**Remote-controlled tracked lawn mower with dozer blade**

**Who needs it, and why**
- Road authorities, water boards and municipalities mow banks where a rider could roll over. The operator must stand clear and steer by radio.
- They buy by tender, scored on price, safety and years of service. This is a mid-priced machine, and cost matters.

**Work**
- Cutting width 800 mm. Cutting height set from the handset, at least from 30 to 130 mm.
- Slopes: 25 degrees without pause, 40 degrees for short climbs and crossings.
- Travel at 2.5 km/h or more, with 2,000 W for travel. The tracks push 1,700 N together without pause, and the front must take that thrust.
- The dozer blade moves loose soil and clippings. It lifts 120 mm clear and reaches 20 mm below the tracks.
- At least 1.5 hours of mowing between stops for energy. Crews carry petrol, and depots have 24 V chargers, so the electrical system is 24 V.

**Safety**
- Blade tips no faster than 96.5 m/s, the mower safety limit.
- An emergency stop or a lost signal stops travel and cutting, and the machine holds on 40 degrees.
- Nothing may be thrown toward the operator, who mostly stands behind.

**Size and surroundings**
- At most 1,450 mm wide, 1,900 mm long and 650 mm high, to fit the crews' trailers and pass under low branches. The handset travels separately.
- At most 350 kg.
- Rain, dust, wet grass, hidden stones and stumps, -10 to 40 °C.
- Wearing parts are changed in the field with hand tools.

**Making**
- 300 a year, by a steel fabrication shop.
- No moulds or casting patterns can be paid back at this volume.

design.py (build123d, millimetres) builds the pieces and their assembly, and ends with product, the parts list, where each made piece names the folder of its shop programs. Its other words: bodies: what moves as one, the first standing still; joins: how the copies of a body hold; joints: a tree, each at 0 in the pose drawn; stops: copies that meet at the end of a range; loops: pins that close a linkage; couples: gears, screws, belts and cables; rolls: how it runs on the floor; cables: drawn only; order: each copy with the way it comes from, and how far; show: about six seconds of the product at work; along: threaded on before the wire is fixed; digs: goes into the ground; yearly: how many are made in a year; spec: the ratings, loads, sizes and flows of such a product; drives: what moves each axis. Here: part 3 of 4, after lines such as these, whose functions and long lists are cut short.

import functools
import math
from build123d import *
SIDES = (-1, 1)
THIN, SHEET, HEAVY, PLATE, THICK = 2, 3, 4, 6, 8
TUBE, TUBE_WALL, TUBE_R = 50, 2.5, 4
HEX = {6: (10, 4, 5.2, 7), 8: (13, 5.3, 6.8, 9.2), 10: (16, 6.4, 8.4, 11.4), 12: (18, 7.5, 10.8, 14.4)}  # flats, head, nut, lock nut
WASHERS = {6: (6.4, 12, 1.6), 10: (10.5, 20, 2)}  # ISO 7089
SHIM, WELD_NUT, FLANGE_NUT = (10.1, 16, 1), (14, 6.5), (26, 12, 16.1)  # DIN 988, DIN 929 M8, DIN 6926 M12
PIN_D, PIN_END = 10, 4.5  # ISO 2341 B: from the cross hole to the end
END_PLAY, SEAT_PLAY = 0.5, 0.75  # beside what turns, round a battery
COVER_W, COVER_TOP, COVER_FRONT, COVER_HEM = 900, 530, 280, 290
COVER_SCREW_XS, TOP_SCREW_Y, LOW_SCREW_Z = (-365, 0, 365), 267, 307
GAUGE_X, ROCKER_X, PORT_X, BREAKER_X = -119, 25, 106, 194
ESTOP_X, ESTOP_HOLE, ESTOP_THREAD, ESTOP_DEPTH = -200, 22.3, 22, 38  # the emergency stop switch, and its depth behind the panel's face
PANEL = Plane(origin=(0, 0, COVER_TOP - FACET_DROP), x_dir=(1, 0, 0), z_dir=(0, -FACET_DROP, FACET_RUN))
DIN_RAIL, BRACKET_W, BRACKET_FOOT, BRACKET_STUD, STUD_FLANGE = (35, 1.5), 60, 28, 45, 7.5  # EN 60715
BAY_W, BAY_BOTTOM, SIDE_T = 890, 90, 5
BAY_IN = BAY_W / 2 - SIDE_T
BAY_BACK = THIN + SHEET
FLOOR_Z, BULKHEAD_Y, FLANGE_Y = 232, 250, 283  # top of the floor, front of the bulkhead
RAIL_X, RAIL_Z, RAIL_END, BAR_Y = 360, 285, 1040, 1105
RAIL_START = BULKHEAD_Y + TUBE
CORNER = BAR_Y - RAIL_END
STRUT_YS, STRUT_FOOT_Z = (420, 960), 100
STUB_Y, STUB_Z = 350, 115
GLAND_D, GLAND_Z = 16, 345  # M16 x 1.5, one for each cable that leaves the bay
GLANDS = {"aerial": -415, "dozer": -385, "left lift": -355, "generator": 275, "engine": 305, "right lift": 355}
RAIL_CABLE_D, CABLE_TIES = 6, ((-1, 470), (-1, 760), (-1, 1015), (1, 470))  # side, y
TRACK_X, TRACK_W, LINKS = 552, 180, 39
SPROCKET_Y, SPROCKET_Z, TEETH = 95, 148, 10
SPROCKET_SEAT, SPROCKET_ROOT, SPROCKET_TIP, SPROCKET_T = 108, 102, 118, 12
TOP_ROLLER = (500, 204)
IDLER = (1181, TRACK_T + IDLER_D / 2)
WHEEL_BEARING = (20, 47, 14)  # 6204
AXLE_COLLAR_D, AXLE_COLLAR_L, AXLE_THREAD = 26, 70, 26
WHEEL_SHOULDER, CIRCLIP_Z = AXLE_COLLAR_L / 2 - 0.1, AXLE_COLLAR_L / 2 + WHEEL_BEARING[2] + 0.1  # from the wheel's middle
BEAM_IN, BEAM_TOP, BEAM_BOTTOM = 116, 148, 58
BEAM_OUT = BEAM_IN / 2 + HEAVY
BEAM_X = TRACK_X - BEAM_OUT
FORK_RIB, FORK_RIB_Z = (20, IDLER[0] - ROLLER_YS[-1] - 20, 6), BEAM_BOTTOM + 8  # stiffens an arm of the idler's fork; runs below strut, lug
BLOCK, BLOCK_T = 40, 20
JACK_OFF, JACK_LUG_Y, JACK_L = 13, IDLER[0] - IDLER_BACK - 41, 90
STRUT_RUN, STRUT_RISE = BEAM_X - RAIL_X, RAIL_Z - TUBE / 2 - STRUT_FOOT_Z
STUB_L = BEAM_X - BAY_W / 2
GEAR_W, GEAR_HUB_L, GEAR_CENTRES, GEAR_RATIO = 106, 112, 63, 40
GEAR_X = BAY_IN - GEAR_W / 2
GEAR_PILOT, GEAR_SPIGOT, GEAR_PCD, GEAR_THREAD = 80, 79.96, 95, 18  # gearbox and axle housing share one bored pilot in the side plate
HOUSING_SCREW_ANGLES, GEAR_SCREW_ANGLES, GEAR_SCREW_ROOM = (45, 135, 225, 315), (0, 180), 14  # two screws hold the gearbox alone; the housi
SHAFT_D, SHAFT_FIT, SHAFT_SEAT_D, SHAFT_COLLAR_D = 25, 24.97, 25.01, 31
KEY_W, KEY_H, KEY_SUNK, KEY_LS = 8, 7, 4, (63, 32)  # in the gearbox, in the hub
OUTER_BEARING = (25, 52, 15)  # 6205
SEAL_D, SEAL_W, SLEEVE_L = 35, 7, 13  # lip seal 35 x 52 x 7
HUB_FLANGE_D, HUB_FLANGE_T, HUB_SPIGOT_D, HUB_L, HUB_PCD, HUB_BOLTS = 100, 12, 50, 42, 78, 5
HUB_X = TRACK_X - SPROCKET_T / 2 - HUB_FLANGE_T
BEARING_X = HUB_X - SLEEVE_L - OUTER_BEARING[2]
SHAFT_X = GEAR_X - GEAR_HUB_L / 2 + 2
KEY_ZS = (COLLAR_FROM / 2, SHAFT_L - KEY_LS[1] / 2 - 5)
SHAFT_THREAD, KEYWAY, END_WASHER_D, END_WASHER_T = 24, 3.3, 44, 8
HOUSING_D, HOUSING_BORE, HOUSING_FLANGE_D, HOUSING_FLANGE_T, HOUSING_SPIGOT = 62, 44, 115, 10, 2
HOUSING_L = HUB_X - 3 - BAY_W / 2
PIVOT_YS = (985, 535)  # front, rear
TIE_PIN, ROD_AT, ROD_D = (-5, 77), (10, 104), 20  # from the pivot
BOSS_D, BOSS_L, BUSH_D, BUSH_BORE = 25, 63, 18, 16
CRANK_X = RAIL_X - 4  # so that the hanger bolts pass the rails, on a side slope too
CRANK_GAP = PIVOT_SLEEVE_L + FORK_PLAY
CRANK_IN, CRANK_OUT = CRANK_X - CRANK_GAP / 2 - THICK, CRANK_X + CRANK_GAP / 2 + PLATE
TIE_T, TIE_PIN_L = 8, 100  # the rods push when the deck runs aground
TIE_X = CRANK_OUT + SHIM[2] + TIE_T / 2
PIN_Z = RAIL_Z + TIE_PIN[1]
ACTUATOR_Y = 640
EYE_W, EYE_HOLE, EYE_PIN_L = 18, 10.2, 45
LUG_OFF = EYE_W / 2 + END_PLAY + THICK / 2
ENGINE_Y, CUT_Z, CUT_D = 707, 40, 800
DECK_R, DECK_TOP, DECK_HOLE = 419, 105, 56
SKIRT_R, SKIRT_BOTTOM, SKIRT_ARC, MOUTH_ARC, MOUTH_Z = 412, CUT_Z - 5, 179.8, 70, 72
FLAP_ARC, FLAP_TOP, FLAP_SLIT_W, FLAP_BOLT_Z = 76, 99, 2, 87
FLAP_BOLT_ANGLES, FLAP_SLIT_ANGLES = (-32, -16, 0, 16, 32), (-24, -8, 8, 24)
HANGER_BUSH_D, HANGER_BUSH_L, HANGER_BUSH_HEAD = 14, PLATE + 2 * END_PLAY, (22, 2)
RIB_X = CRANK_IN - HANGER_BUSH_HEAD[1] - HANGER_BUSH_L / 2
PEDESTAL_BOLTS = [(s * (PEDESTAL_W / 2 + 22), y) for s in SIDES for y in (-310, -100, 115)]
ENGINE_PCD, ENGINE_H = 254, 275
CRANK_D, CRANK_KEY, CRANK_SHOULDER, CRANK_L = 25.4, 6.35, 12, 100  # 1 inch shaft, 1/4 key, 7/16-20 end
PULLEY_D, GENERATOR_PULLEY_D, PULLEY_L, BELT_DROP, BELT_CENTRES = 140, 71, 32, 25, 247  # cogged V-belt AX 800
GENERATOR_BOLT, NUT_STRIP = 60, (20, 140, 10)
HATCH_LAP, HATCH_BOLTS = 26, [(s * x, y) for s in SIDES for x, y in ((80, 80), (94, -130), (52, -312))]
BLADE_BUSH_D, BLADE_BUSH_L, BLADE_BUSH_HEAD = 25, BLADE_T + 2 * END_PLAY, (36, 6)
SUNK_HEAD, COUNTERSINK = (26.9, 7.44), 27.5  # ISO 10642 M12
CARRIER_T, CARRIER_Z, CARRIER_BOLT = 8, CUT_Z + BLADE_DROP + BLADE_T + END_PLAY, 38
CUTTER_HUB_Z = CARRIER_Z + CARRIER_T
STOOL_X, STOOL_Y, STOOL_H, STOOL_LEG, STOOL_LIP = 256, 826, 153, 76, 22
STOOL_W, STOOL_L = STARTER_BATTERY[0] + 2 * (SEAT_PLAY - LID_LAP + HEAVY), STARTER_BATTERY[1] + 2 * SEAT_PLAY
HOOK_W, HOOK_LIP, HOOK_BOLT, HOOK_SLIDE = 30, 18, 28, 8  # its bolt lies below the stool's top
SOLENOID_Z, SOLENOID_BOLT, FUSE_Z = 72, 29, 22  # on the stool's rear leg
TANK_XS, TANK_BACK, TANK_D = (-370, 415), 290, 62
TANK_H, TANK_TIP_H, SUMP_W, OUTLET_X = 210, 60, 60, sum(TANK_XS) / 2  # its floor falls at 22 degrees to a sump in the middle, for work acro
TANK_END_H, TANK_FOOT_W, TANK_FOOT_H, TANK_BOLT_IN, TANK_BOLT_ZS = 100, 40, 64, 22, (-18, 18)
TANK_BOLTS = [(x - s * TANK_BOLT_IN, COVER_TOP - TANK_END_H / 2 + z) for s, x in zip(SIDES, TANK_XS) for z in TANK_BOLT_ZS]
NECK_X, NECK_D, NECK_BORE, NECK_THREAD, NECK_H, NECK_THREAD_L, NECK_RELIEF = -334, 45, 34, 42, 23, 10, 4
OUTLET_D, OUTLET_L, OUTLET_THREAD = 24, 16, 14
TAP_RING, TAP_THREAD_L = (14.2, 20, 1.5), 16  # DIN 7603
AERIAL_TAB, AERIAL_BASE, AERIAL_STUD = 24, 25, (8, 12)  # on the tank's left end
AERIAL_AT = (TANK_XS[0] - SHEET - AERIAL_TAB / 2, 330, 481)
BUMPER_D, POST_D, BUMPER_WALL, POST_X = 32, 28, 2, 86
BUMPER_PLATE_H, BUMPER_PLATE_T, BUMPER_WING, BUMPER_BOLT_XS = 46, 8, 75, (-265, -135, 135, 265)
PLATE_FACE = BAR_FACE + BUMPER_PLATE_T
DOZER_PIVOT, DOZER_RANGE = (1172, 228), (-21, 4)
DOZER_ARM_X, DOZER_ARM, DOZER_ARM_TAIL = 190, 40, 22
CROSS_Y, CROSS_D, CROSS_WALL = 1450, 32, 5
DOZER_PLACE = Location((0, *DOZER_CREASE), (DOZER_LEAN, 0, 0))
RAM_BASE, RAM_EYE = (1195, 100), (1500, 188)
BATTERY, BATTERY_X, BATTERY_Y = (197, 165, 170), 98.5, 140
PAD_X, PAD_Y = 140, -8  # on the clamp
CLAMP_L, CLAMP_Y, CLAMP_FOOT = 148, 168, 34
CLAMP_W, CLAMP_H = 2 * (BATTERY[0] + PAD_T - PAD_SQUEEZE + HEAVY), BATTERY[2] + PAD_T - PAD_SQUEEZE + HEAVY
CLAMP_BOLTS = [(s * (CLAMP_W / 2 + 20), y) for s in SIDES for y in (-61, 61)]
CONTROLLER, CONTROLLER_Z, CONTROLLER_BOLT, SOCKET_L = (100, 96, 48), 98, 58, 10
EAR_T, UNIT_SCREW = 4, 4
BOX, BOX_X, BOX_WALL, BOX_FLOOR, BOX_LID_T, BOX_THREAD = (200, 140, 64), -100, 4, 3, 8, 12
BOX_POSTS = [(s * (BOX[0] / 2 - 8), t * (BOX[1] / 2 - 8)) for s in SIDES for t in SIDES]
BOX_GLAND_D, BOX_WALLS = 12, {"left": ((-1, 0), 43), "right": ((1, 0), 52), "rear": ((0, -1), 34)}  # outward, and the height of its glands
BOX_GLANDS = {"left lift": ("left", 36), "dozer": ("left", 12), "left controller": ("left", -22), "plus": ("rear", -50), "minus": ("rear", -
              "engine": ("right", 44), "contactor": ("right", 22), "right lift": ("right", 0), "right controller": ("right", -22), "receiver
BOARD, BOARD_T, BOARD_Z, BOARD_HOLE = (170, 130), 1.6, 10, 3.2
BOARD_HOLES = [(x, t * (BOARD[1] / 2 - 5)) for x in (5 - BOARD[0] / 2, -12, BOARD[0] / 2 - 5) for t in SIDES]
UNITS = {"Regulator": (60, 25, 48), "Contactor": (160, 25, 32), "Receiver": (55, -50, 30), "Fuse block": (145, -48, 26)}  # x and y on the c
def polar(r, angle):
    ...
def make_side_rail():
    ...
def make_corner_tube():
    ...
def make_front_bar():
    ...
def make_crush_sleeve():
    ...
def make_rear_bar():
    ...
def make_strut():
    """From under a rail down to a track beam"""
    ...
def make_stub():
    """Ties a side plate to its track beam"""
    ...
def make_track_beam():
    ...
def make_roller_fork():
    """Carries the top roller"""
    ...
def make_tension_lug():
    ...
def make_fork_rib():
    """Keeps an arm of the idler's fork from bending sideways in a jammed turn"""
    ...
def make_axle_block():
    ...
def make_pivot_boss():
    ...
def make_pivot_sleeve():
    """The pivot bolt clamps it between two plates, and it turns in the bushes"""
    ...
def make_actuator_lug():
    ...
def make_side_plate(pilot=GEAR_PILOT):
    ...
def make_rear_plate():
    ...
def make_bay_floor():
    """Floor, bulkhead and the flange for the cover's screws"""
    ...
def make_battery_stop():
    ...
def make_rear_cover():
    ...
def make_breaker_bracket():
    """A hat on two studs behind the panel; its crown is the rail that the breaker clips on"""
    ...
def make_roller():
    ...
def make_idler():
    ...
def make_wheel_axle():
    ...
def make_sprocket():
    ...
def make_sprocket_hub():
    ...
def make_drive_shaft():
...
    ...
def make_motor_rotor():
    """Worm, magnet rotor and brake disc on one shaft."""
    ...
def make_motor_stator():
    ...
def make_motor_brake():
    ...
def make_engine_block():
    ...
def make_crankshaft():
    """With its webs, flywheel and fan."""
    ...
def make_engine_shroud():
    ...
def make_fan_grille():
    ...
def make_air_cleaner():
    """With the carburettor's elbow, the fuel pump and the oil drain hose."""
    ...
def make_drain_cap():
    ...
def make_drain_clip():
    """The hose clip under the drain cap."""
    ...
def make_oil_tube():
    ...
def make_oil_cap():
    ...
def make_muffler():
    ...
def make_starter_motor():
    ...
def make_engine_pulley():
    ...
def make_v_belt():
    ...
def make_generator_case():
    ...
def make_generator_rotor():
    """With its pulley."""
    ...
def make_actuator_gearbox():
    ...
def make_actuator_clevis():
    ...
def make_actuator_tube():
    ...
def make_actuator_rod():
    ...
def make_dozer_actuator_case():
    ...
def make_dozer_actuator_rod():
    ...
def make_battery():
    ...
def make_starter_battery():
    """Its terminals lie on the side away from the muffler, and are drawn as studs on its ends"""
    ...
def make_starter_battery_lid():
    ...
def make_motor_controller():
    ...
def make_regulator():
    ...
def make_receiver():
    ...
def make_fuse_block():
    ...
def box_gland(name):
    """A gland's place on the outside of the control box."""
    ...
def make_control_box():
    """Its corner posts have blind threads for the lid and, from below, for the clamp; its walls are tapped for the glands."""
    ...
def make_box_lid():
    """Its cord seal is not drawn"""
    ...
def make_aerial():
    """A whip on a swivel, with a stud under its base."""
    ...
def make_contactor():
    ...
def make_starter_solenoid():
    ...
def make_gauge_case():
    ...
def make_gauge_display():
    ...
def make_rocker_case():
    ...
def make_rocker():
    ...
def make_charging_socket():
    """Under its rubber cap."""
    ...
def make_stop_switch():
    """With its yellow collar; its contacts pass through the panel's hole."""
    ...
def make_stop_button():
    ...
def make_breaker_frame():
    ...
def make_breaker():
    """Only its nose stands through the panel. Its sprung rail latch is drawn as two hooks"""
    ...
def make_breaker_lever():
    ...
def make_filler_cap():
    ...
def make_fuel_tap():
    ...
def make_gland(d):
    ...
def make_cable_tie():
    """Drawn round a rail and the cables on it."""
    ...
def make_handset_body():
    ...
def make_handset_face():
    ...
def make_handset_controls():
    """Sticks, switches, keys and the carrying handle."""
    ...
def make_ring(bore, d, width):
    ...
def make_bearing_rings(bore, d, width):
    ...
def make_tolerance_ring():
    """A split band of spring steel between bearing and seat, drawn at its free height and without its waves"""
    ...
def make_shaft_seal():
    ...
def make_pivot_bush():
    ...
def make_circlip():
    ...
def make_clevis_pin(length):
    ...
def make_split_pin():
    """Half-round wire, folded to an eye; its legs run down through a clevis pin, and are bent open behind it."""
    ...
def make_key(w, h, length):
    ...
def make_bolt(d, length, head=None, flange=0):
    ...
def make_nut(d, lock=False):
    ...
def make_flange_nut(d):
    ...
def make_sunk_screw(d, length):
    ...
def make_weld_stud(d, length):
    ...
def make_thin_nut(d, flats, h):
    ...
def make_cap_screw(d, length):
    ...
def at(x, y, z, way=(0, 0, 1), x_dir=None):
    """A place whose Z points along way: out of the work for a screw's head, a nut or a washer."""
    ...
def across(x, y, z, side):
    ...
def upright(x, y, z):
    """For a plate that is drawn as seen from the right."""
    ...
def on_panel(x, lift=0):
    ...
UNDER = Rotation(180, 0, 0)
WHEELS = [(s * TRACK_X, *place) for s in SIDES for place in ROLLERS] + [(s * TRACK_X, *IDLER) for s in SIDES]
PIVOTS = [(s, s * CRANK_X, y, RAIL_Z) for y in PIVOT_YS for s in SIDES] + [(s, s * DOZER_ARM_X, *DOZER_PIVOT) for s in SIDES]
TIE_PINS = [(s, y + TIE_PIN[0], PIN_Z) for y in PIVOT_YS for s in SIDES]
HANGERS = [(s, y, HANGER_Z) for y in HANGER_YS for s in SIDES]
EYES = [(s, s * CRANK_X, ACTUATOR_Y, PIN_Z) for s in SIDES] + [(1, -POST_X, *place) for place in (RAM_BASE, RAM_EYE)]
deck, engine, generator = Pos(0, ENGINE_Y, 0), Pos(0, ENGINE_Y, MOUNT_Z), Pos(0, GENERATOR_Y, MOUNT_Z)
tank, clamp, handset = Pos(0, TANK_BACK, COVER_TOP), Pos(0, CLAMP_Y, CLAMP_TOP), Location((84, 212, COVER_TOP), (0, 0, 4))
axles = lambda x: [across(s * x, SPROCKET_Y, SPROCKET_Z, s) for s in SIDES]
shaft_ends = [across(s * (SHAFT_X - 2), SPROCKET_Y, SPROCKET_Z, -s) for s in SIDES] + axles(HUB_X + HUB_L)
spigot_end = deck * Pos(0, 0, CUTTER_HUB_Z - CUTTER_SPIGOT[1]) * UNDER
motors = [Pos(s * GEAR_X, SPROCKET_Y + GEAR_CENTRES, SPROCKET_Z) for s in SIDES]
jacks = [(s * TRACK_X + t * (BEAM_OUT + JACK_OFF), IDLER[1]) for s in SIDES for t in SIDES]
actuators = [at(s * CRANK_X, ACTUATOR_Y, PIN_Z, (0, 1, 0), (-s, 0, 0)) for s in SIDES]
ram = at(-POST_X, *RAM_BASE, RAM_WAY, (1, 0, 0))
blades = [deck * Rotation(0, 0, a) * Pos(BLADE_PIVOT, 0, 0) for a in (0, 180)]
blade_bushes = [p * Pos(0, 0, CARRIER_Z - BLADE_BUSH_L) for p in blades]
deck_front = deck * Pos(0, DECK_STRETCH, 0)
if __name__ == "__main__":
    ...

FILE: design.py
    flap_bolts = [deck_front * radial(SKIRT_R, 90 + a, FLAP_BOLT_Z) for a in FLAP_BOLT_ANGLES]
    generator_bolts = [generator * place for place in GridLocations(2 * GENERATOR_BOLT, 2 * GENERATOR_BOLT, 2, 2)]
    cover_screws = [Pos(x, TOP_SCREW_Y, COVER_TOP) for x in COVER_SCREW_XS] + [at(x, 0, LOW_SCREW_Z, (0, -1, 0)) for x in COVER_SCREW_XS]
    tank_bolts = [at(x, BULKHEAD_Y - SHEET, z, (0, -1, 0)) for x, z in TANK_BOLTS]
    clamp_bolts = [Pos(x, CLAMP_Y + y, FLOOR_Z - SHEET) * UNDER for x, y in CLAMP_BOLTS]
    controllers = [at(s * CLAMP_W / 2, CLAMP_Y, FLOOR_Z + CONTROLLER_Z, (s, 0, 0), (0, 0, s)) for s in SIDES]
    solenoid, engine_fuse = (at(STOOL_X, STOOL_Y - STOOL_L / 2, DECK_TOP + z, (0, -1, 0), (1, 0, 0)) for z in (SOLENOID_Z, FUSE_Z))
    hooks = [Location((STOOL_X, STOOL_Y + s * STOOL_L / 2, DECK_TOP + STOOL_H - HOOK_BOLT), (0, 0, 90 + 90 * s)) for s in SIDES]
    stool_bolts = [(p * Rotation(90, 0, 0), SHEET) for p in hooks] + [(solenoid * Pos(s * SOLENOID_BOLT, 0), EAR_T) for s in SIDES]
    hatch_bolts = [deck * Pos(x, y, DECK_TOP) for x, y in HATCH_BOLTS]
    tie_pins = [across(s * (TIE_X + TIE_T / 2 + END_PLAY / 2 + WASHERS[10][2]), y, z, s) for s, y, z in TIE_PINS]
    eye_pins = [across(x + s * (LUG_OFF + THICK / 2 + END_PLAY / 2), y, z, s) for s, x, y, z in EYES]
    glands = [at(x, BULKHEAD_Y, GLAND_Z, (0, 1, 0)) for x in GLANDS.values()]
    pads = [clamp * Pos(s * PAD_X, PAD_Y, -HEAVY) * UNDER for s in SIDES] + [at(s * (CLAMP_W / 2 - HEAVY), CLAMP_Y + PAD_Y, FLOOR_Z + CONTROLLER_Z, (-s, 0, 0)) for s in SIDES]
    units = {name: clamp * Pos(x, y) for name, (x, y, _) in UNITS.items()}
    ears = [(place, CONTROLLER_BOLT) for place in controllers] + [(units[name], UNITS[name][2]) for name in UNITS] + [(engine_fuse, UNITS["Fuse block"][2])]
    box = clamp * Pos(BOX_X, 0, 0)
    board, outlet = box * Pos(0, 0, BOARD_Z), tank * Pos(OUTLET_X, TANK_D / 2, -TANK_H)
    studs = [on_panel(BREAKER_X + s * BRACKET_STUD, -THIN) * UNDER for s in SIDES]
    stool = Pos(STOOL_X, STOOL_Y, DECK_TOP + STOOL_H)
    wheel_rings, outer_rings = make_bearing_rings(*WHEEL_BEARING), make_bearing_rings(*OUTER_BEARING)
    wheel_seats = [across(x + t * AXLE_COLLAR_L / 2, y, z, t) for x, y, z in WHEELS for t in SIDES]
    nut = {d: make_nut(d, lock=True) for d in (6, 8, 10)}
    washer = {d: make_ring(*size) for d, size in WASHERS.items()}
    each = lambda piece, places: [place * piece for place in places]

    assembly = Compound(children=[
        *each(make_side_rail(), [at(s * RAIL_X, RAIL_START, RAIL_Z, (0, 0, s), (0, 1, 0)) for s in SIDES]),  # Side rail
        *each(make_corner_tube(), [Location((s * (RAIL_X - CORNER / 2), BAR_Y - CORNER / 2, RAIL_Z), (0, 0, 180 - 45 * s)) for s in SIDES]),  # Corner tube
        Pos(0, BAR_Y, RAIL_Z) * make_front_bar(),  # Front bar-1
        *each(make_crush_sleeve(), [at(x, BAR_Y, RAIL_Z, (0, 1, 0)) for x in BUMPER_BOLT_XS]),  # Crush sleeve
        Pos(0, BULKHEAD_Y + TUBE / 2, RAIL_Z) * make_rear_bar(),  # Rear bar-1
        *each(make_strut(), [at(s * RAIL_X, y, RAIL_Z - TUBE / 2, (0, -s, 0), (s * STRUT_RUN, 0, -STRUT_RISE)) for s in SIDES for y in STRUT_YS]),  # Strut
        *each(make_stub(), [Pos(s * (BEAM_X - STUB_L / 2), STUB_Y, STUB_Z) for s in SIDES]),  # Stub
        *each(make_track_beam(), [Pos(s * TRACK_X, 0, 0) for s in SIDES]),  # Track beam
        *each(make_roller_fork(), [Pos(s * TRACK_X, TOP_ROLLER[0], BEAM_TOP) for s in SIDES]),  # Roller fork
        *each(make_tension_lug(), [at(s * TRACK_X + t * BEAM_OUT, JACK_LUG_Y, IDLER[1], (0, 1, 0), (t, 0, 0)) for s in SIDES for t in SIDES]),  # Tension lug
        *each(make_fork_rib(), [Pos(s * TRACK_X + t * (BEAM_OUT + FORK_RIB[0] / 2), IDLER[0] - FORK_RIB[1] / 2, FORK_RIB_Z) for s in SIDES for t in SIDES]),  # Fork rib
        *each(make_pivot_boss(), [across(x, y, z, s) for s, x, y, z in PIVOTS]),  # Pivot boss
        *each(make_actuator_lug(), [upright(s * CRANK_X + t * LUG_OFF, ACTUATOR_Y, PIN_Z) for s in SIDES for t in SIDES]),  # Actuator lug
        *each(make_hinge_lug(), [upright(s * DOZER_ARM_X + t * (CRANK_GAP + PLATE) / 2, *DOZER_PIVOT) for s in SIDES for t in SIDES]),  # Hinge lug
        *each(make_ram_lug(), [upright(-POST_X + t * LUG_OFF, *RAM_BASE) for t in SIDES]),  # Ram lug
        *each(make_side_plate(), [upright(s * (BAY_IN + SIDE_T / 2), 0, 0) for s in SIDES]),  # Side plate
        Location((0, BAY_BACK, 0), (90, 0, 0)) * make_rear_plate(),  # Rear plate-1
        Pos(0, 0, 0) * make_bay_floor(),  # Bay floor-1
        *each(make_battery_stop(), [Location((0, BATTERY_Y + t * (BATTERY[1] / 2 + SEAT_PLAY + PLATE / 2), FLOOR_Z), (90, 0, 0)) for t in SIDES]),  # Battery stop
        *each(make_thin_nut(8, *WELD_NUT), [p * Pos(0, 0, -SHEET - t) * UNDER for bolts, t in ((cover_screws, THIN), (tank_bolts, SHEET), (clamp_bolts, HEAVY)) for p in bolts] + hatch_bolts),  # Weld nut
        *each(make_pivot_bush(), [across(x + t * BOSS_L / 2, y, z, t) for _, x, y, z in PIVOTS for t in SIDES]),  # Pivot bush
        *each(make_pivot_sleeve(), [across(x, y, z, s) for s, x, y, z in PIVOTS]),  # Pivot sleeve

        *each(make_roller(), [across(*place, 1) for place in WHEELS[:-2]]),  # Roller
        *each(make_idler(), [across(*place, 1) for place in WHEELS[-2:]]),  # Idler
        *each(make_wheel_axle(), [across(*place, 1) for place in WHEELS]),  # Wheel axle
        *each(make_tolerance_ring(), wheel_seats),  # Tolerance ring
        *each(wheel_rings[0], wheel_seats),  # Wheel bearing inner ring
        *each(wheel_rings[1], wheel_seats),  # Wheel bearing outer ring
        *each(make_circlip(), [across(x + t * CIRCLIP_Z, y, z, t) for x, y, z in WHEELS for t in SIDES]),  # Circlip
        *each(make_bolt(12, 25), [across(x + t * BEAM_OUT, y, z, t) for x, y, z in WHEELS[:-2] for t in SIDES]),  # Roller bolt
        *each(make_axle_block(), [across(x + t * BEAM_OUT, y, z, t) for x, y, z in WHEELS[-2:] for t in SIDES]),  # Axle block
        *each(make_bolt(12, 45), [across(x + t * (BEAM_OUT + BLOCK_T), y, z, t) for x, y, z in WHEELS[-2:] for t in SIDES]),  # Idler bolt
        *each(make_bolt(10, JACK_L), [at(x, IDLER[0] - BLOCK / 2 - HEX[10][1], z, (0, 1, 0)) for x, z in jacks]),  # Jack screw
        *each(make_nut(10), [at(x, JACK_LUG_Y + t * PLATE / 2, z, (0, t, 0)) for t in SIDES for x, z in jacks]),  # Jack nut
        *each(make_track(), [Pos(s * TRACK_X, 0, 0) for s in SIDES]),  # Track

        *each(make_gearbox_case(), [Pos(s * GEAR_X, SPROCKET_Y, SPROCKET_Z) for s in SIDES]),  # Gearbox case
        *each(make_worm_wheel(), axles(GEAR_X)),  # Worm wheel
        *each(make_motor_rotor(), motors),  # Motor rotor
        *each(make_motor_stator(), motors),  # Motor stator
        *each(make_motor_brake(), motors),  # Motor brake
        *each(make_drive_shaft(), axles(SHAFT_X)),  # Drive shaft
        *each(make_key(KEY_W, KEY_H, KEY_LS[0]), [p * Pos(SHAFT_D / 2 - KEY_SUNK, 0, KEY_ZS[0]) for p in axles(SHAFT_X)]),  # Gearbox key
        *each(make_key(KEY_W, KEY_H, KEY_LS[1]), [p * Pos(SHAFT_D / 2 - KEY_SUNK, 0, KEY_ZS[1]) for p in axles(SHAFT_X)]),  # Shaft key
        *each(make_cap_screw(8, 16), [p * Pos(polar(GEAR_PCD / 2, a)) for p in axles(BAY_W / 2) for a in GEAR_SCREW_ANGLES]),  # Gearbox screw
        *each(make_axle_housing(), axles(BAY_W / 2)),  # Axle housing
        *each(make_cap_screw(8, 30), [p * Pos(polar(GEAR_PCD / 2, a)) for p in axles(BAY_W / 2 + HOUSING_FLANGE_T) for a in HOUSING_SCREW_ANGLES]),  # Housing screw
        *each(outer_rings[0], axles(BEARING_X)),  # Shaft bearing inner ring
        *each(outer_rings[1], axles(BEARING_X)),  # Shaft bearing outer ring
        *each(make_seal_sleeve(), axles(HUB_X - SLEEVE_L)),  # Seal sleeve
        *each(make_shaft_seal(), [p * UNDER for p in axles(BAY_W / 2 + HOUSING_L)]),  # Shaft seal
        *each(make_sprocket_hub(), axles(HUB_X)),  # Sprocket hub
        *each(make_sprocket(), axles(TRACK_X)),  # Sprocket
        *each(make_bolt(10, 25), [p * q for p in axles(TRACK_X + SPROCKET_T / 2) for q in PolarLocations(HUB_PCD / 2, HUB_BOLTS)]),  # Sprocket bolt
        *each(make_end_washer(), shaft_ends + [spigot_end]),  # End washer
        *each(make_bolt(10, 25), [p * Pos(0, 0, END_WASHER_T) for p in shaft_ends]),  # Shaft bolt

        *each(make_front_crank(), [upright(s * (CRANK_IN + THICK / 2), PIVOT_YS[0], RAIL_Z) for s in SIDES]),  # Front crank
        *each(make_front_lever(), [upright(s * (CRANK_OUT - PLATE / 2), PIVOT_YS[0], RAIL_Z) for s in SIDES]),  # Front lever
        upright(0, PIVOT_YS[0] + ROD_AT[0], RAIL_Z + ROD_AT[1]) * make_cross_rod(),  # Cross rod-1
        *each(make_rear_crank(), [upright(s * (CRANK_IN + THICK / 2), PIVOT_YS[1], RAIL_Z) for s in SIDES]),  # Rear crank
        *each(make_rear_lever(), [upright(s * (CRANK_OUT - PLATE / 2), PIVOT_YS[1], RAIL_Z) for s in SIDES]),  # Rear lever
        *each(make_crank_bridge(), [upright(s * CRANK_X, y, z) for s, y, z in TIE_PINS[2:]]),  # Crank bridge
        *each(make_bolt(10, 100), [across(x + s * (CRANK_GAP / 2 + PLATE), y, z, s) for s, x, y, z in PIVOTS]),  # Pivot bolt
        *each(nut[10], [across(x - s * (CRANK_GAP / 2 + t), y, z, -s) for (s, x, y, z), t in zip(PIVOTS, [THICK] * 4 + [PLATE] * 2)]),  # Pivot nut

        *each(make_tie_rod(), [upright(s * TIE_X, sum(PIVOT_YS) / 2 + TIE_PIN[0], PIN_Z) for s in SIDES]),  # Tie rod
        *each(make_ring(*SHIM), [across(s * CRANK_OUT, y, z, s) for s, y, z in TIE_PINS]),  # Tie shim
        *each(make_eye_spacer(), [across(s * CRANK_X + t * (EYE_W + END_PLAY) / 2, y, z, t) for s, y, z in TIE_PINS[:2] for t in SIDES]),  # Eye spacer
        *each(make_clevis_pin(TIE_PIN_L), tie_pins),  # Tie pin
        *each(washer[10], [p * Pos(0, 0, -WASHERS[10][2]) for p in tie_pins]),  # Tie washer
        *each(make_hanger_bush(), [across(s * (RIB_X + HANGER_BUSH_L / 2), y, z, -s) for s, y, z in HANGERS]),  # Hanger bush
        *each(washer[10], [across(s * (RIB_X - HANGER_BUSH_L / 2), y, z, -s) for s, y, z in HANGERS]),  # Hanger washer
        *each(make_bolt(10, 35), [across(s * (CRANK_IN + THICK), y, z, s) for s, y, z in HANGERS]),  # Hanger bolt
        *each(nut[10], [across(s * (RIB_X - HANGER_BUSH_L / 2 - WASHERS[10][2]), y, z, -s) for s, y, z in HANGERS]),  # Hanger nut
        *each(make_actuator_gearbox(), actuators),  # Lift actuator motor
        *each(make_actuator_clevis(), actuators),  # Lift actuator clevis
        *each(make_actuator_tube(), actuators),  # Lift actuator tube
        *each(make_actuator_rod(), actuators),  # Lift actuator rod
        *each(make_clevis_pin(EYE_PIN_L), eye_pins),  # Eye pin
        *each(washer[10], [across(s * (CRANK_IN - END_PLAY / 2), y, z, -s) for s, y, z in TIE_PINS] + [across(x - s * (LUG_OFF + THICK / 2 + END_PLAY / 2), y, z, -s) for s, x, y, z in EYES]),  # Pin washer
        *each(make_split_pin(), [p * Location((0, PIN_D / 2, PIN_END - length), (-90, 0, 0)) for pins, length in ((tie_pins, TIE_PIN_L), (eye_pins, EYE_PIN_L)) for p in pins]),  # Split pin

        deck * Pos(0, 0, DECK_TOP) * make_deck_plate(),  # Deck plate-1
        deck_front * Location((0, 0, DECK_TOP - HEAVY), (0, 0, 90)) * make_deck_skirt(),  # Deck skirt-1
        deck * Location((0, 0, DECK_TOP - HEAVY), (0, 0, -90)) * make_rear_skirt(),  # Rear skirt-1
        *each(make_hanger_rib(), [upright(s * RIB_X, ENGINE_Y, DECK_TOP) for s in SIDES]),  # Hanger rib
        Pos(STOOL_X, STOOL_Y, DECK_TOP) * make_battery_stool(),  # Battery stool-1
        deck_front * Location((0, 0, FLAP_TOP), (0, 0, 90)) * make_debris_flap(),  # Debris flap-1
        *each(make_ring(6.4, 18, 1.6), [p * Pos(0, 0, SHEET + HEAVY) for p in flap_bolts]),  # Flap washer
        *each(make_bolt(6, 20), [p * Pos(0, 0, SHEET + HEAVY + 1.6) for p in flap_bolts]),  # Flap bolt
        *each(nut[6], [p * Pos(0, 0, -0.04) * UNDER for p in flap_bolts]),  # Flap nut
        engine * make_pedestal(),  # Pedestal-1
        *each(make_bolt(8, 20), [deck * Pos(x, y, DECK_TOP + HEAVY) for x, y in PEDESTAL_BOLTS]),  # Pedestal bolt
        *each(nut[8], [deck * Pos(x, y, DECK_TOP - HEAVY) * UNDER for x, y in PEDESTAL_BOLTS]),  # Pedestal nut
        engine * make_engine_block(),  # Engine block-1
        engine * make_crankshaft(),  # Crankshaft-1
        engine * make_engine_shroud(),  # Engine shroud-1
        engine * make_fan_grille(),  # Fan grille-1
        engine * make_air_cleaner(),  # Air cleaner-1
        engine * make_drain_cap(),  # Drain cap-1
        engine * make_drain_clip(),  # Drain clip-1
        engine * make_oil_tube(),  # Oil tube-1
        engine * make_oil_cap(),  # Oil cap-1
        engine * make_muffler(),  # Muffler-1
        engine * make_starter_motor(),  # Starter motor-1
        *each(make_bolt(10, 25), [engine * p * Pos(0, 0, -HEAVY) * UNDER for p in PolarLocations(ENGINE_PCD / 2, 4, 45)]),  # Engine bolt
        engine * Pos((CRANK_D - CRANK_KEY) / 2, 0, -(CRANK_L + CRANK_SHOULDER) / 2) * make_key(CRANK_KEY, CRANK_KEY, 80),  # Crank key-1
        engine * Pos(0, 0, -BELT_DROP) * make_engine_pulley(),  # Engine pulley-1
        engine * Pos(0, 0, -BELT_DROP) * make_v_belt(),  # Generator belt-1
        generator * make_generator_case(),  # Generator stator-1
        generator * make_generator_rotor(),  # Generator rotor-1
        *each(make_bolt(8, 25), [p * Pos(0, 0, 10) for p in generator_bolts]),  # Generator bolt
        *each(make_nut_strip(), [generator * Pos(s * GENERATOR_BOLT, 0, -HEAVY) for s in SIDES]),  # Nut strip
        deck * Pos(0, 0, DECK_TOP - HEAVY) * make_belt_cover(),  # Belt cover-1
        *each(make_bolt(8, 16), [p * Pos(0, 0, -HEAVY - SHEET) * UNDER for p in hatch_bolts]),  # Hatch bolt
        deck * Pos(0, 0, CUTTER_HUB_Z) * make_cutter_hub(),  # Cutter hub-1
        deck * Pos(0, 0, CARRIER_Z) * make_blade_carrier(),  # Blade carrier-1
        *each(make_bolt(10, 20), [deck * Pos(s * CARRIER_BOLT, 0, CARRIER_Z) * UNDER for s in SIDES]),  # Carrier bolt
        spigot_end * Pos(0, 0, END_WASHER_T) * make_bolt(11.1, 38, (16, 7)),  # Centre bolt-1
        *each(make_blade(), [p * Pos(0, 0, CUT_Z) for p in blades]),  # Blade
        *each(make_blade_bush(), blade_bushes),  # Blade bush
        *each(make_sunk_screw(12, 40), [p * Pos(0, 0, (COUNTERSINK - SUNK_HEAD[0]) / 2 - BLADE_BUSH_HEAD[1]) * UNDER for p in blade_bushes]),  # Blade bolt
        *each(make_flange_nut(12), [p * Pos(0, 0, CUTTER_HUB_Z) for p in blades]),  # Blade nut
        stool * make_starter_battery(),  # Starter battery-1
        stool * make_starter_battery_lid(),  # Starter battery lid-1
        *each(make_battery_hook(), hooks),  # Battery hook
        solenoid * make_starter_solenoid(),  # Starter solenoid-1
        *each(make_bolt(6, 20), [p * Pos(0, 0, t) for p, t in stool_bolts]),  # Stool bolt
        *each(nut[6], [p * Pos(0, 0, -HEAVY) * UNDER for p, _ in stool_bolts]),  # Stool nut

        tank * make_tank_top(),  # Tank top-1
        tank * Pos(0, TANK_D, 0) * make_tank_front(),  # Tank front-1
        tank * make_tank_bottom(),  # Tank bottom-1
        *each(make_tank_end(), [tank * Location((x, 0, -TANK_END_H / 2), (0, 90 - 90 * s, 0)) for s, x in zip(SIDES, TANK_XS)]),  # Tank end
        tank * Pos(NECK_X, TANK_D / 2, 0) * make_filler_neck(),  # Filler neck-1
        tank * Pos(NECK_X, TANK_D / 2, NECK_H - NECK_THREAD_L) * make_filler_cap(),  # Filler cap-1
        outlet * UNDER * make_tank_outlet(),  # Tank outlet-1
        outlet * Pos(0, 0, -OUTLET_L) * UNDER * make_ring(*TAP_RING),  # Tap ring-1
        outlet * at(0, 0, -OUTLET_L - TAP_RING[2], (0, 0, -1), (-1, 0, 0)) * make_fuel_tap(),  # Fuel tap-1
        *each(make_bolt(8, 16), tank_bolts),  # Tank bolt
        Pos(AERIAL_AT) * make_aerial_tab(),  # Aerial tab-1
        Pos(AERIAL_AT) * make_aerial(),  # Aerial-1
        Pos(AERIAL_AT) * Pos(0, 0, -SHEET) * UNDER * make_thin_nut(AERIAL_STUD[0], 13, 4),  # Aerial nut-1

        *each(make_battery(), [Pos(s * BATTERY_X, BATTERY_Y, FLOOR_Z) for s in SIDES]),  # Battery
        clamp * make_battery_clamp(),  # Battery clamp-1
        *each(make_battery_pad(), pads),  # Battery pad
        *each(make_bolt(8, 16), clamp_bolts),  # Clamp bolt
        *each(make_motor_controller(), controllers),  # Motor controller
        units["Regulator"] * make_regulator(),  # Regulator-1
        units["Contactor"] * make_contactor(),  # Contactor-1
        units["Receiver"] * make_receiver(),  # Receiver-1
        *each(make_fuse_block(), [units["Fuse block"], engine_fuse]),  # Fuse block
        *each(make_cap_screw(UNIT_SCREW, EAR_T + HEAVY), [place * Pos(s * span, 0, EAR_T) for place, span in ears for s in SIDES]),  # Unit screw
        box * make_control_box(),  # Control box-1
        box * Pos(0, 0, BOX[2]) * make_box_lid(),  # Box lid-1
        *each(make_cap_screw(UNIT_SCREW, 12), [box * Pos(x, y, z) * way for z, way in ((-HEAVY, UNDER), (BOX[2] + HEAVY, Pos())) for x, y in BOX_POSTS]),  # Box screw
        *each(make_gland(BOX_GLAND_D), [box * Location(box_gland(name)) for name in BOX_GLANDS]),  # Box gland
        board * make_control_board(),  # Control board-1
        *each(make_cap_screw(3, 6), [board * Pos(x, y, BOARD_T) for x, y in BOARD_HOLES]),  # Board screw
        *each(make_gland(GLAND_D), glands),  # Gland
        *each(make_thin_nut(GLAND_D, 19, 2.8), [p * Pos(0, 0, -SHEET) * UNDER for p in glands]),  # Gland nut
        *each(make_cable_tie(), [Location((s * RAIL_X, y, RAIL_Z), (0, 0, 90 - 90 * s)) for s, y in CABLE_TIES]),  # Cable tie

        Pos(0, 0, 0) * make_rear_cover(),  # Rear cover-1
        *each(make_bolt(8, 16, (13, 8), 18), cover_screws),  # Cover screw
        on_panel(GAUGE_X) * make_gauge_case(),  # Battery gauge-1
        on_panel(GAUGE_X) * make_gauge_display(),  # Gauge display-1
        on_panel(ROCKER_X) * make_rocker_case(),  # Rocker switch-1
        on_panel(ROCKER_X) * make_rocker(),  # Rocker-1
        on_panel(PORT_X) * make_charging_socket(),  # Charging socket-1
        on_panel(PORT_X, -THIN) * UNDER * make_thin_nut(20, 26, 5),  # Socket nut-1
        on_panel(ESTOP_X) * make_stop_switch(),  # Stop switch-1
        on_panel(ESTOP_X) * make_stop_button(),  # Stop button-1
        on_panel(ESTOP_X, -THIN) * UNDER * make_thin_nut(ESTOP_THREAD, 28, 5),  # Stop nut-1
        on_panel(BREAKER_X) * make_breaker_frame(),  # Breaker frame-1
        on_panel(BREAKER_X) * make_breaker(),  # Breaker-1
        on_panel(BREAKER_X) * make_breaker_lever(),  # Breaker lever-1
        on_panel(BREAKER_X) * make_breaker_bracket(),  # Breaker bracket-1
        *each(make_weld_stud(6, 12), studs),  # Bracket stud
        *each(washer[6], [p * Pos(0, 0, DIN_RAIL[1]) for p in studs]),  # Bracket washer
        *each(nut[6], [p * Pos(0, 0, DIN_RAIL[1] + WASHERS[6][2]) for p in studs]),  # Bracket nut
        handset * make_handset_body(),  # Handset-1
        handset * make_handset_face(),  # Handset face-1
        handset * make_handset_controls(),  # Handset controls-1

        Pos(0, PLATE_FACE, RAIL_Z) * make_bumper_plate(),  # Bumper plate-1
        Pos(0, 0, RAIL_Z) * make_bumper_loop(),  # Bumper loop-1
        *each(make_bumper_post(), [at(s * POST_X, PLATE_FACE, RAIL_Z, (s, 0, 0), (0, 1, 0)) for s in SIDES]),  # Bumper post
        *each(make_bolt(10, 75), [at(x, BAR_Y - TUBE / 2, RAIL_Z, (0, -1, 0)) for x in BUMPER_BOLT_XS]),  # Bumper bolt
        *each(nut[10], [at(x, PLATE_FACE, RAIL_Z, (0, 1, 0)) for x in BUMPER_BOLT_XS]),  # Bumper nut
        DOZER_PLACE * make_dozer_blade(),  # Dozer blade-1
        Location((-DOZER_ARM_X, *DOZER_PIVOT), (0, 0, 90)) * make_left_dozer_arm(),  # Left dozer arm-1
        Location((DOZER_ARM_X, *DOZER_PIVOT), (0, 0, 90)) * make_right_dozer_arm(),  # Right dozer arm-1
        upright(0, CROSS_Y, DOZER_PIVOT[1]) * make_cross_tube(),  # Cross tube-1
        *each(make_dozer_lug(), [upright(-POST_X + t * LUG_OFF, *RAM_EYE) for t in SIDES]),  # Dozer lug
        ram * make_dozer_actuator_case(),  # Dozer actuator case-1
        ram * make_dozer_actuator_rod(),  # Dozer actuator rod-1
    ])


# ---------------------------------------------------------------- The product

BLUE, BLACK, ZINC = "#37378f paint", "black paint", "zinc steel"
S235, S355 = "mild steel S235", "structural steel S355"
XP, XM, YP, YM, ZP, ZM = [1, 0, 0], [-1, 0, 0], [0, 1, 0], [0, -1, 0], [0, 0, 1], [0, 0, -1]
HANDS = ((1, -1, "left"), (2, 1, "right"))  # copy, side, name
GEARMOTOR = "brushless geared motor 24 V 1000 W 3000 rpm with Hall sensors as encoder, 4 N m brake and size 63 worm gearbox 40:1"
ENGINE = "vertical-shaft petrol engine (mower motor) 452 cc, 28 N m, electric start, governed to 2280 rpm"  # 96 m/s at the blade tips
LIFT_ACTUATOR = "right-angle linear actuator 24 V 60 W, 3000 N, 5 mm/s, stroke 100, self-locking to 6000 N, with adjustable end switches, IP65"  # set to 53 of travel
DOZER_ACTUATOR = "in-line linear actuator 24 V 72 W, 4000 N, 4 mm/s, stroke 60, self-locking to 8000 N, with adjustable end switches, IP65"  # set to 56
GENERATOR = "permanent-magnet generator 28 V 1.4 kW with 71 mm A pulley"
HANDSET = "cordless two-stick radio handset 2.4 GHz, 8 channels, with its own battery and an emergency stop switch"
BREAKER = "three-pole DC circuit breaker 3 x 50 A with paralleling links, DIN 43880, for a 35 mm rail"
STARTER = "sealed starter battery 12 V 13 Ah, YTX15L-BS"
STOP_SWITCH = "latching emergency stop switch 24 V 3 A with opening contact, red 40 mm button on a yellow collar, for a 22.3 mm hole, IP65"


def n(name, *numbers):
    """Copies of a piece: those numbered, or with a range all that it holds."""
    return [f"{name}-{k}" for number in numbers or (1,) for k in (number if isinstance(number, range) else (number,))]


def first(name, count):
    return n(name, range(1, count + 1))


def ones(*names):
    return [f"{name}-1" for name in names]


def made(finish, *names, material=S235, **more):
    return {name: {"folder": name.lower().replace(" ", "_"), "material": material, "finish": finish, **more} for name in names}


def thread(d, pitch, start, end, male=False):
    return {"male": male, "d": d, "pitch": pitch, "from": list(start), "to": list(end)}


def unit(bought, material, finish, grams, **more):
    return {"bought": bought, "material": material, "finish": finish, "grams": grams, **more}


def locked_screw(d, pitch, length, grams, kind="hexagon bolt ISO 4017", lock="thread lock"):
    return unit(f"{kind} M{d} x {length}, class 8.8, with {lock}", "steel", ZINC, grams, threads=[thread(d, pitch, (0, 0, 0), (0, 0, -length), True)])


def put(copies, way=None, travel=60, **more):
    return {"put": copies if isinstance(copies, list) else [copies], **({"from": way, "travel": travel} if way else {}), **more}


def group(name, *steps):
    return {"group": name, "steps": list(steps)}


def hinge(name, on, point, axis=XM, **more):
    return {"name": name, "type": "hinge", "on": on, "moves": name, "at": list(point), "axis": axis, **more}


def joined(how, *pairs):
    """Each pair is two copies, or a copy and a list."""
    return [[a, b, how] for a, others in pairs for b in (others if isinstance(others, list) else [others])]


ENGINE_PARTS = ones("Engine block", "Engine shroud", "Fan grille", "Air cleaner", "Drain cap", "Drain clip", "Oil tube", "Oil cap", "Muffler", "Starter motor")
WHEEL_COPIES = first("Roller", 8) + first("Idler", 2)
WHEEL_NAMES = [f"{hand} {name}" for _, _, hand in HANDS for name in ("rear roller", "middle roller", "front roller", "top roller")] + ["left idler", "right idler"]
PANEL_WAY, BEHIND, HATCH_NUTS = list(PANEL.z_dir), list(-PANEL.z_dir), n("Weld nut", range(15, 21))

pieces = {
    **made(BLUE, "Side rail", "Corner tube", "Front bar", "Crush sleeve", "Rear bar", "Strut", "Stub", "Roller fork", "Tension lug", "Pivot boss", "Actuator lug", "Hinge lug", "Side plate", "Rear plate", "Bay floor", "Battery stop", "Rear cover"),
    **made(BLUE, "Track beam", "Fork rib", "Ram lug", material=S355),
    **made(BLACK, "Front crank", "Front lever", "Cross rod", "Rear crank", "Rear lever", "Crank bridge", "Tie rod", "Deck plate", "Deck skirt", "Rear skirt", "Hanger rib", "Belt cover", "Battery stool", "Battery hook", "Pedestal",
           "Tank top", "Tank front", "Tank bottom", "Tank end", "Aerial tab", "Bumper loop", "Bumper post", "Left dozer arm", "Right dozer arm", "Cross tube", "Dozer lug"),
    **made(BLACK, "Filler neck", threads=[thread(NECK_THREAD, 2, (0, 0, NECK_H), (0, 0, NECK_H - NECK_THREAD_L), True)]),
    **made(BLACK, "Tank outlet"),
    **made(BLACK, "Sprocket", "Dozer blade", material="wear steel 450 HB"),
    **made(BLACK, "Bumper plate", material=S355),
    **made(ZINC, "Blade carrier", material=S355),
    **made(ZINC, "Axle block", "Eye spacer", "Nut strip", "Battery clamp", "Breaker bracket"),
    **made(ZINC, "End washer", material="wear steel 450 HB"),
    **made(ZINC, "Wheel axle", "Sprocket hub", "Cutter hub", "Pivot sleeve", material="steel C45"),
    **made("blackened steel", "Drive shaft", "Blade", "Blade bush", "Hanger bush", material="alloy steel 42CrMo4"),  # the shaft is phosphated, the others have black zinc flake
    **made("stainless steel", "Seal sleeve", material="stainless steel 303"),
    **made("aluminium", "Axle housing", material="aluminium 6061-T6"),
    **made("white plastic", "Roller", "Idler", material="acetal (POM)"),
    **made("black rubber", "Debris flap", material="rubber CR"),
    **made("black rubber", "Battery pad", material="foam"),
    **made("green plastic", "Control board", material="FR4"),
    "Track": unit("rubber track 180 x 72 x 39 with steel cords and cores", "rubber", "#26282c rubber", 19900),
    "Gearbox case": unit(GEARMOTOR, "aluminium", "aluminium", 3600, threads=[thread(8, 1.25, (s * GEAR_W / 2, *polar(GEAR_PCD / 2, a)), (s * (GEAR_W / 2 - GEAR_THREAD), *polar(GEAR_PCD / 2, a))) for s in SIDES for a in range(0, 360, 45)]),
    "Worm wheel": unit(GEARMOTOR, "bronze", "bronze", 1900),
    "Motor rotor": unit(GEARMOTOR, "steel", "steel", 2500),
    "Motor stator": unit(GEARMOTOR, "steel", BLACK, 3500),
    "Motor brake": unit(GEARMOTOR, "steel", ZINC, 800),
    "Engine block": unit(ENGINE, "aluminium", "dark grey paint", 15500, threads=[thread(10, 1.5, (*polar(ENGINE_PCD / 2, a), 0), (*polar(ENGINE_PCD / 2, a), 28)) for a in range(45, 360, 90)]),
    "Crankshaft": unit(ENGINE, "steel", "blackened steel", 11000, threads=[thread(11.1, 1.27, (0, 0, -CRANK_L), (0, 0, 32 - CRANK_L))]),
    "Engine shroud": unit(ENGINE, "PP", "#303236 plastic", 900),
    "Fan grille": unit(ENGINE, "PP", "#3c3e42 plastic", 150),
    "Air cleaner": unit(ENGINE, "PP", "#303236 plastic", 1300),
    "Drain cap": unit(ENGINE, "PA6", "#f0501e plastic", 15),
    "Drain clip": unit(ENGINE, "steel", ZINC, 8),
    "Oil tube": unit(ENGINE, "PA6", "black plastic", 60),
    "Oil cap": unit(ENGINE, "PA6", "#f0c040 plastic", 30),
    "Muffler": unit(ENGINE, "steel", BLACK, 1900),
    "Starter motor": unit(ENGINE, "steel", BLACK, 1700),
    "Engine pulley": unit("V-pulley A 140, bore 25.4 with keyway", "cast iron", "blackened steel", 1150),
    "Generator belt": unit("raw-edge cogged V-belt AX, 13 x 8, inside length 800", "rubber", "black rubber", 88, flexible=True),
    "Generator stator": unit(GENERATOR, "aluminium", "aluminium", 3400),
    "Generator rotor": unit(GENERATOR, "steel", "steel", 2300),
    "Lift actuator motor": unit(LIFT_ACTUATOR, "steel", BLACK, 1250),
    "Lift actuator clevis": unit(LIFT_ACTUATOR, "steel", ZINC, 170),
    "Lift actuator tube": unit(LIFT_ACTUATOR, "aluminium", "aluminium", 300),
    "Lift actuator rod": unit(LIFT_ACTUATOR, "stainless steel", "chrome", 380),
    "Dozer actuator case": unit(DOZER_ACTUATOR, "steel", BLACK, 1900),
    "Dozer actuator rod": unit(DOZER_ACTUATOR, "stainless steel", "chrome", 320),
    "Battery": unit("sealed lead-acid battery 12 V 40 Ah", "ABS", "dark grey plastic", 12000),
    "Starter battery": unit(STARTER, "ABS", "#1c2440 plastic", 4200),
    "Starter battery lid": unit(STARTER, "ABS", "#5a8cbe plastic", 150),
    "Starter solenoid": unit("starter solenoid 150 A, coil 24 V 0.6 A", "steel", ZINC, 190),
    "Motor controller": unit("potted brushless motor controller 24 V, 50 A, 80 A peak, with brake output and thermal cut-back, IP65", "aluminium", "aluminium", 750),
    "Regulator": unit("potted three-phase rectifier and regulator 28 V 50 A with fuse", "aluminium", "aluminium", 420),
    "Contactor": unit("sealed DC contactor 24 V 150 A", "PBT", "black plastic", 320),
    "Fuse block": unit("sealed two-way blade fuse block 32 V 40 A with minus bar", "PA6", "black plastic", 35),
    "Receiver": unit("sealed radio receiver 2.4 GHz 5 V with a failsafe stop contact, and a connector for an outside antenna", "ABS", "black plastic", 30),
    "Aerial": unit("swivel whip antenna 2.4 GHz, 5 dBi, with M8 bulkhead stud and coaxial lead", "TPE", "black plastic", 25, threads=[thread(AERIAL_STUD[0], 1.25, (0, 0, 0), (0, 0, -AERIAL_STUD[1]), True)]),
    "Control box": unit("die-cast box 200 x 140 x 64, IP66, tapped to order", "aluminium", "aluminium", 720, threads=[
        *[thread(UNIT_SCREW, 0.7, (x, y, z), (x, y, abs(z - BOX_THREAD))) for x, y in BOX_POSTS for z in (0, BOX[2])], *[thread(3, 0.5, (x, y, BOARD_Z), (x, y, BOX_FLOOR)) for x, y in BOARD_HOLES],
        *[thread(BOX_GLAND_D, 1.5, place.origin, place.offset(-BOX_WALL).origin) for place in map(box_gland, BOX_GLANDS)]]),
    "Box lid": unit("die-cast lid 200 x 140 x 8 with silicone cord seal, IP66", "aluminium", "aluminium", 260),
    "Battery gauge": unit("battery gauge 24 V, 61 x 33, snap-in", "ABS", "black plastic", 20),
    "Gauge display": unit("battery gauge 24 V, 61 x 33, snap-in", "glass", "#3c7a3c plastic", 3),
    "Rocker switch": unit("rocker switch 31 x 25, 2-pole, 25 A 24 V", "PA6", "black plastic", 11),
    "Rocker": unit("rocker switch 31 x 25, 2-pole, 25 A 24 V", "PC", "red plastic", 4),
    "Charging socket": unit("charging socket 24 V 10 A, M20, with fuse and rubber cap", "PA6", "black plastic", 25, threads=[thread(20, 1, (0, 0, -THIN), (0, 0, -24), True)]),
    "Socket nut": unit("thin lock nut M20 x 1", "brass", "nickel", 11, threads=[thread(20, 1, (0, 0, 0), (0, 0, 5))]),
    "Stop switch": unit(STOP_SWITCH, "PA6", "#f0c040 plastic", 35, threads=[thread(ESTOP_THREAD, 1.5, (0, 0, -THIN), (0, 0, -18), True)]),
    "Stop button": unit(STOP_SWITCH, "PA6", "red plastic", 15),
    "Stop nut": unit("thin lock nut M22 x 1.5", "brass", "nickel", 12, threads=[thread(ESTOP_THREAD, 1.5, (0, 0, 0), (0, 0, 5))]),
    "Breaker frame": unit("snap-in panel frame for three DIN modules, 62 x 54", "PA6", "black plastic", 6),
    "Bracket stud": unit("weld stud M6 x 12, ISO 13918 PT, steel 4.8, copper plated", S235, "copper plated steel", 2.4, threads=[thread(6, 1, (0, 0, 2), (0, 0, 12), True)]),
    "Breaker": unit(BREAKER, "PA6", "white plastic", 330),
    "Breaker lever": unit(BREAKER, "PA6", "red plastic", 5),
    "Handset": unit(HANDSET, "ABS", "#dfe3ea plastic", 470),
    "Handset face": unit(HANDSET, "ABS", "#221e28 plastic", 30),
    "Handset controls": unit(HANDSET, "steel", "chrome", 50),
    "Filler cap": unit("non-spill fuel cap M42 x 2 with seal, inward vent and roll-over valve", "PA6", "#3fa6dc plastic", 40, threads=[thread(NECK_THREAD, 2, (0, 0, 0), (0, 0, NECK_THREAD_L))]),
    "Fuel tap": unit("fuel tap with strainer, M14 x 1.5, for 6 mm hose", "zinc", ZINC, 70, threads=[thread(OUTLET_THREAD, 1.5, (0, 0, 0), (0, 0, -TAP_THREAD_L), True)]),
    "Tap ring": unit("flat sealing ring DIN 7603 14 x 20 x 1.5, copper, for M14", "copper, annealed", "copper", 2.1),
    "Gland nut": unit("hex lock nut M16x1.5, 19 across flats, 2.8 high", "brass", "nickel", 3.1, threads=[thread(GLAND_D, 1.5, (0, 0, 0), (0, 0, 2.8))]),
    "Cable tie": unit("cable tie 4.8 x 250, nylon, 220 N", "pa66", "black plastic", 1.75, flexible=True),
    "Circlip": unit("bore circlip DIN 472 48 x 1.75, groove 50.5 x 1.85", "spring steel", "blackened steel", 6.5, flexible=True),
    "Tolerance ring": unit("tolerance ring 47 x 14 for a bore of 48, corrugated strip 0.2", "stainless spring steel 301", "stainless steel", 3.5, flexible=True),
    "Tie pin": unit("clevis pin ISO2341 B 10 x 100, 3.2 mm cross hole, quenched and tempered, zinc-plated", "alloy steel 42CrMo4", ZINC, 69),
    "Eye pin": unit("clevis pin ISO2341 B 10 x 45, 3.2 mm cross hole, quenched and tempered, zinc-plated", "alloy steel 42CrMo4", ZINC, 35),
    "Split pin": unit("opened split pin ISO1234 3.2 x 20, in 10 mm pin, zinc-plated steel", "mild steel", ZINC, 1.4),
    "Tie shim": unit("shim ring 10 x 16 x 1, steel, DIN 988", "steel", "steel", 1),
    "Shaft seal": unit("rotary shaft seal 35 x 52 x 7, type AS, nbr", "rubber", "black rubber", 18),
    "Pivot bush": unit("flanged plain bush 16 x 18 x 17, flange 24, plastic", "filled pa6 with solid lubricant", "dark grey plastic", 1.6),
    "Gearbox key": unit("parallel key DIN 6885 A 8 x 7 x 63", "steel", "steel", 27),
    "Shaft key": unit("parallel key DIN 6885 A 8 x 7 x 32", "steel", "steel", 13),
    "Crank key": unit("parallel key 6.35 x 6.35 x 80", "steel", "steel", 25),
    "Weld nut": unit("hexagon weld nut M8, DIN 929", "steel", "steel", 5, threads=[thread(8, 1.25, (0, 0, 0), (0, 0, WELD_NUT[1]))]),
    "Cover screw": unit("hex flange bolt M8 x 16, class 8.8, DIN 6921, with nylon patch", "steel", "#d8c080 paint", 15, threads=[thread(8, 1.25, (0, 0, 0), (0, 0, -16), True)]),
    "Centre bolt": unit("hexagon bolt 7/16-20 UNF x 1 1/2, grade 8, with thread lock", "steel", ZINC, 41, threads=[thread(11.1, 1.27, (0, 0, -8), (0, 0, -38), True)]),
    "Blade nut": unit("nylon-insert flange nut M12, class 10, DIN 6926", "steel", ZINC, 24, threads=[thread(12, 1.75, (0, 0, 0), (0, 0, FLANGE_NUT[2]))]),
    "Flap washer": unit("large washer ISO 7093 M6 x 18", "steel", ZINC, 3),
    **{f"{name} bearing {ring} ring": unit(f"sealed deep-groove ball bearing {size}", "bearing steel 100Cr6", "steel", grams) for name, size, masses in (
        ("Wheel", "6204-2RS, 20 x 47 x 14", (28, 78)), ("Shaft", "6205-2RS, 25 x 52 x 15", (36, 92))) for ring, grams in zip(("inner", "outer"), masses)},
    **{name: locked_screw(10, 1.5, 25, 26) for name in ("Shaft bolt", "Engine bolt", "Sprocket bolt")},
    "Carrier bolt": locked_screw(10, 1.5, 20, 23),
    "Roller bolt": locked_screw(12, 1.75, 25, 37),
    "Idler bolt": locked_screw(12, 1.75, 45, 52, lock="nylon patch"),
    "Generator bolt": locked_screw(8, 1.25, 25, 14, lock="nylon patch"),
    **{name: locked_screw(8, 1.25, 16, 11, lock="nylon patch") for name in ("Tank bolt", "Clamp bolt", "Hatch bolt")},
    "Housing screw": locked_screw(8, 1.25, 30, 17, "socket head cap screw ISO 4762"),
    "Gearbox screw": locked_screw(8, 1.25, 16, 12, "socket head cap screw ISO 4762"),
    "Box screw": locked_screw(4, 0.7, 12, 1.8, "socket head cap screw ISO 4762", "nylon patch"),
    "Unit screw": locked_screw(4, 0.7, 8, 1.5, "socket head cap screw ISO 4762", "nylon patch"),
    "Board screw": locked_screw(3, 0.5, 6, 0.7, "socket head cap screw ISO 4762", "nylon patch"),
    **{name: {"bought": size} for size, names in {
        "ISO10642 M12x40": ("Blade bolt",), "ISO4017 M10x35": ("Hanger bolt",), "ISO4017 M10x90": ("Jack screw",), "ISO4017 M10x75": ("Bumper bolt",), "ISO4017 M10x100": ("Pivot bolt",),
        "ISO4017 M8x20": ("Pedestal bolt",), "ISO4017 M6x20": ("Flap bolt", "Stool bolt"), "GLAND M12": ("Box gland",), "GLAND M16": ("Gland",),
        "ISO7040 M10": ("Pivot nut", "Hanger nut", "Bumper nut"), "ISO7040 M8": ("Pedestal nut",), "ISO7040 M6": ("Flap nut", "Stool nut", "Bracket nut"),
        "ISO4032 M10": ("Jack nut",), "ISO4035 M8": ("Aerial nut",), "ISO7089 M10": ("Pin washer", "Tie washer", "Hanger washer"), "ISO7089 M6": ("Bracket washer",)}.items() for name in names},
}


def crank_pins(*numbers):
    return [copy for name in ("Pivot sleeve", "Pivot bolt", "Pivot nut", "Tie pin", "Tie washer", "Tie shim", "Pin washer", "Split pin", "Hanger bolt", "Hanger bush", "Hanger washer", "Hanger nut") for copy in n(name, *numbers)]


def of_side(k, *names):
    return [f"{name}-{k}" for name in names]


bodies = {
    "frame": ["Rear bar-1"],
    **{f"{hand} sprocket": of_side(k, "Sprocket", "Sprocket hub", "Drive shaft", "Gearbox key", "Shaft key", "Worm wheel", "Seal sleeve", "Shaft bearing inner ring") + n("Sprocket bolt", range(5 * k - 4, 5 * k + 1))
       + n("End washer", k, k + 2) + n("Shaft bolt", k, k + 2) for k, _, hand in HANDS},
    **{f"{hand} motor rotor": n("Motor rotor", k) for k, _, hand in HANDS},
    **{name: [copy, *n("Tolerance ring", 2 * k + 1, 2 * k + 2), *n("Wheel bearing outer ring", 2 * k + 1, 2 * k + 2)] for k, (name, copy) in enumerate(zip(WHEEL_NAMES, WHEEL_COPIES))},
    "deck lift": first("Front crank", 2) + first("Front lever", 2) + n("Cross rod") + first("Eye spacer", 4) + crank_pins(1, 2),
    **{f"{hand} rear crank": of_side(k, "Rear crank", "Rear lever", "Crank bridge") + crank_pins(k + 2) for k, _, hand in HANDS},
    **{f"{hand} tie rod": n("Tie rod", k) for k, _, hand in HANDS},
    **{f"{hand} actuator": of_side(k, "Lift actuator motor", "Lift actuator clevis", "Lift actuator tube") for k, _, hand in HANDS},
    **{f"{hand} actuator rod": n("Lift actuator rod", k) for k, _, hand in HANDS},
    "deck": ones("Deck plate", "Deck skirt", "Rear skirt", "Debris flap", "Belt cover", "Battery stool", "Pedestal", "Generator stator", "Generator belt", "Starter battery", "Starter battery lid", "Starter solenoid") + ENGINE_PARTS
    + n("Fuse block", 2) + n("Unit screw", 13, 14) + HATCH_NUTS
    + [copy for name, count in (("Hanger rib", 2), ("Flap washer", 5), ("Flap bolt", 5), ("Flap nut", 5), ("Pedestal bolt", 6), ("Pedestal nut", 6),
                                ("Engine bolt", 4), ("Generator bolt", 4), ("Nut strip", 2), ("Hatch bolt", 6), ("Battery hook", 2), ("Stool bolt", 4), ("Stool nut", 4)) for copy in first(name, count)],
    "cutter": ones("Crankshaft", "Crank key", "Engine pulley", "Cutter hub", "Blade carrier", "Centre bolt") + n("End washer", 5) + [copy for name in ("Carrier bolt", "Blade bush", "Blade bolt", "Blade nut") for copy in first(name, 2)],
    **{f"blade {k}": n("Blade", k) for k in (1, 2)},
    "generator": n("Generator rotor"),
    "dozer lift": ones("Dozer blade", "Left dozer arm", "Right dozer arm", "Cross tube") + first("Dozer lug", 2) + n("Pivot boss", 5, 6) + n("Pivot bush", range(9, 13)) + n("Eye pin", 4) + of_side(8, "Pin washer", "Split pin"),
    "dozer actuator": n("Dozer actuator case"),
    "dozer actuator rod": n("Dozer actuator rod"),
}
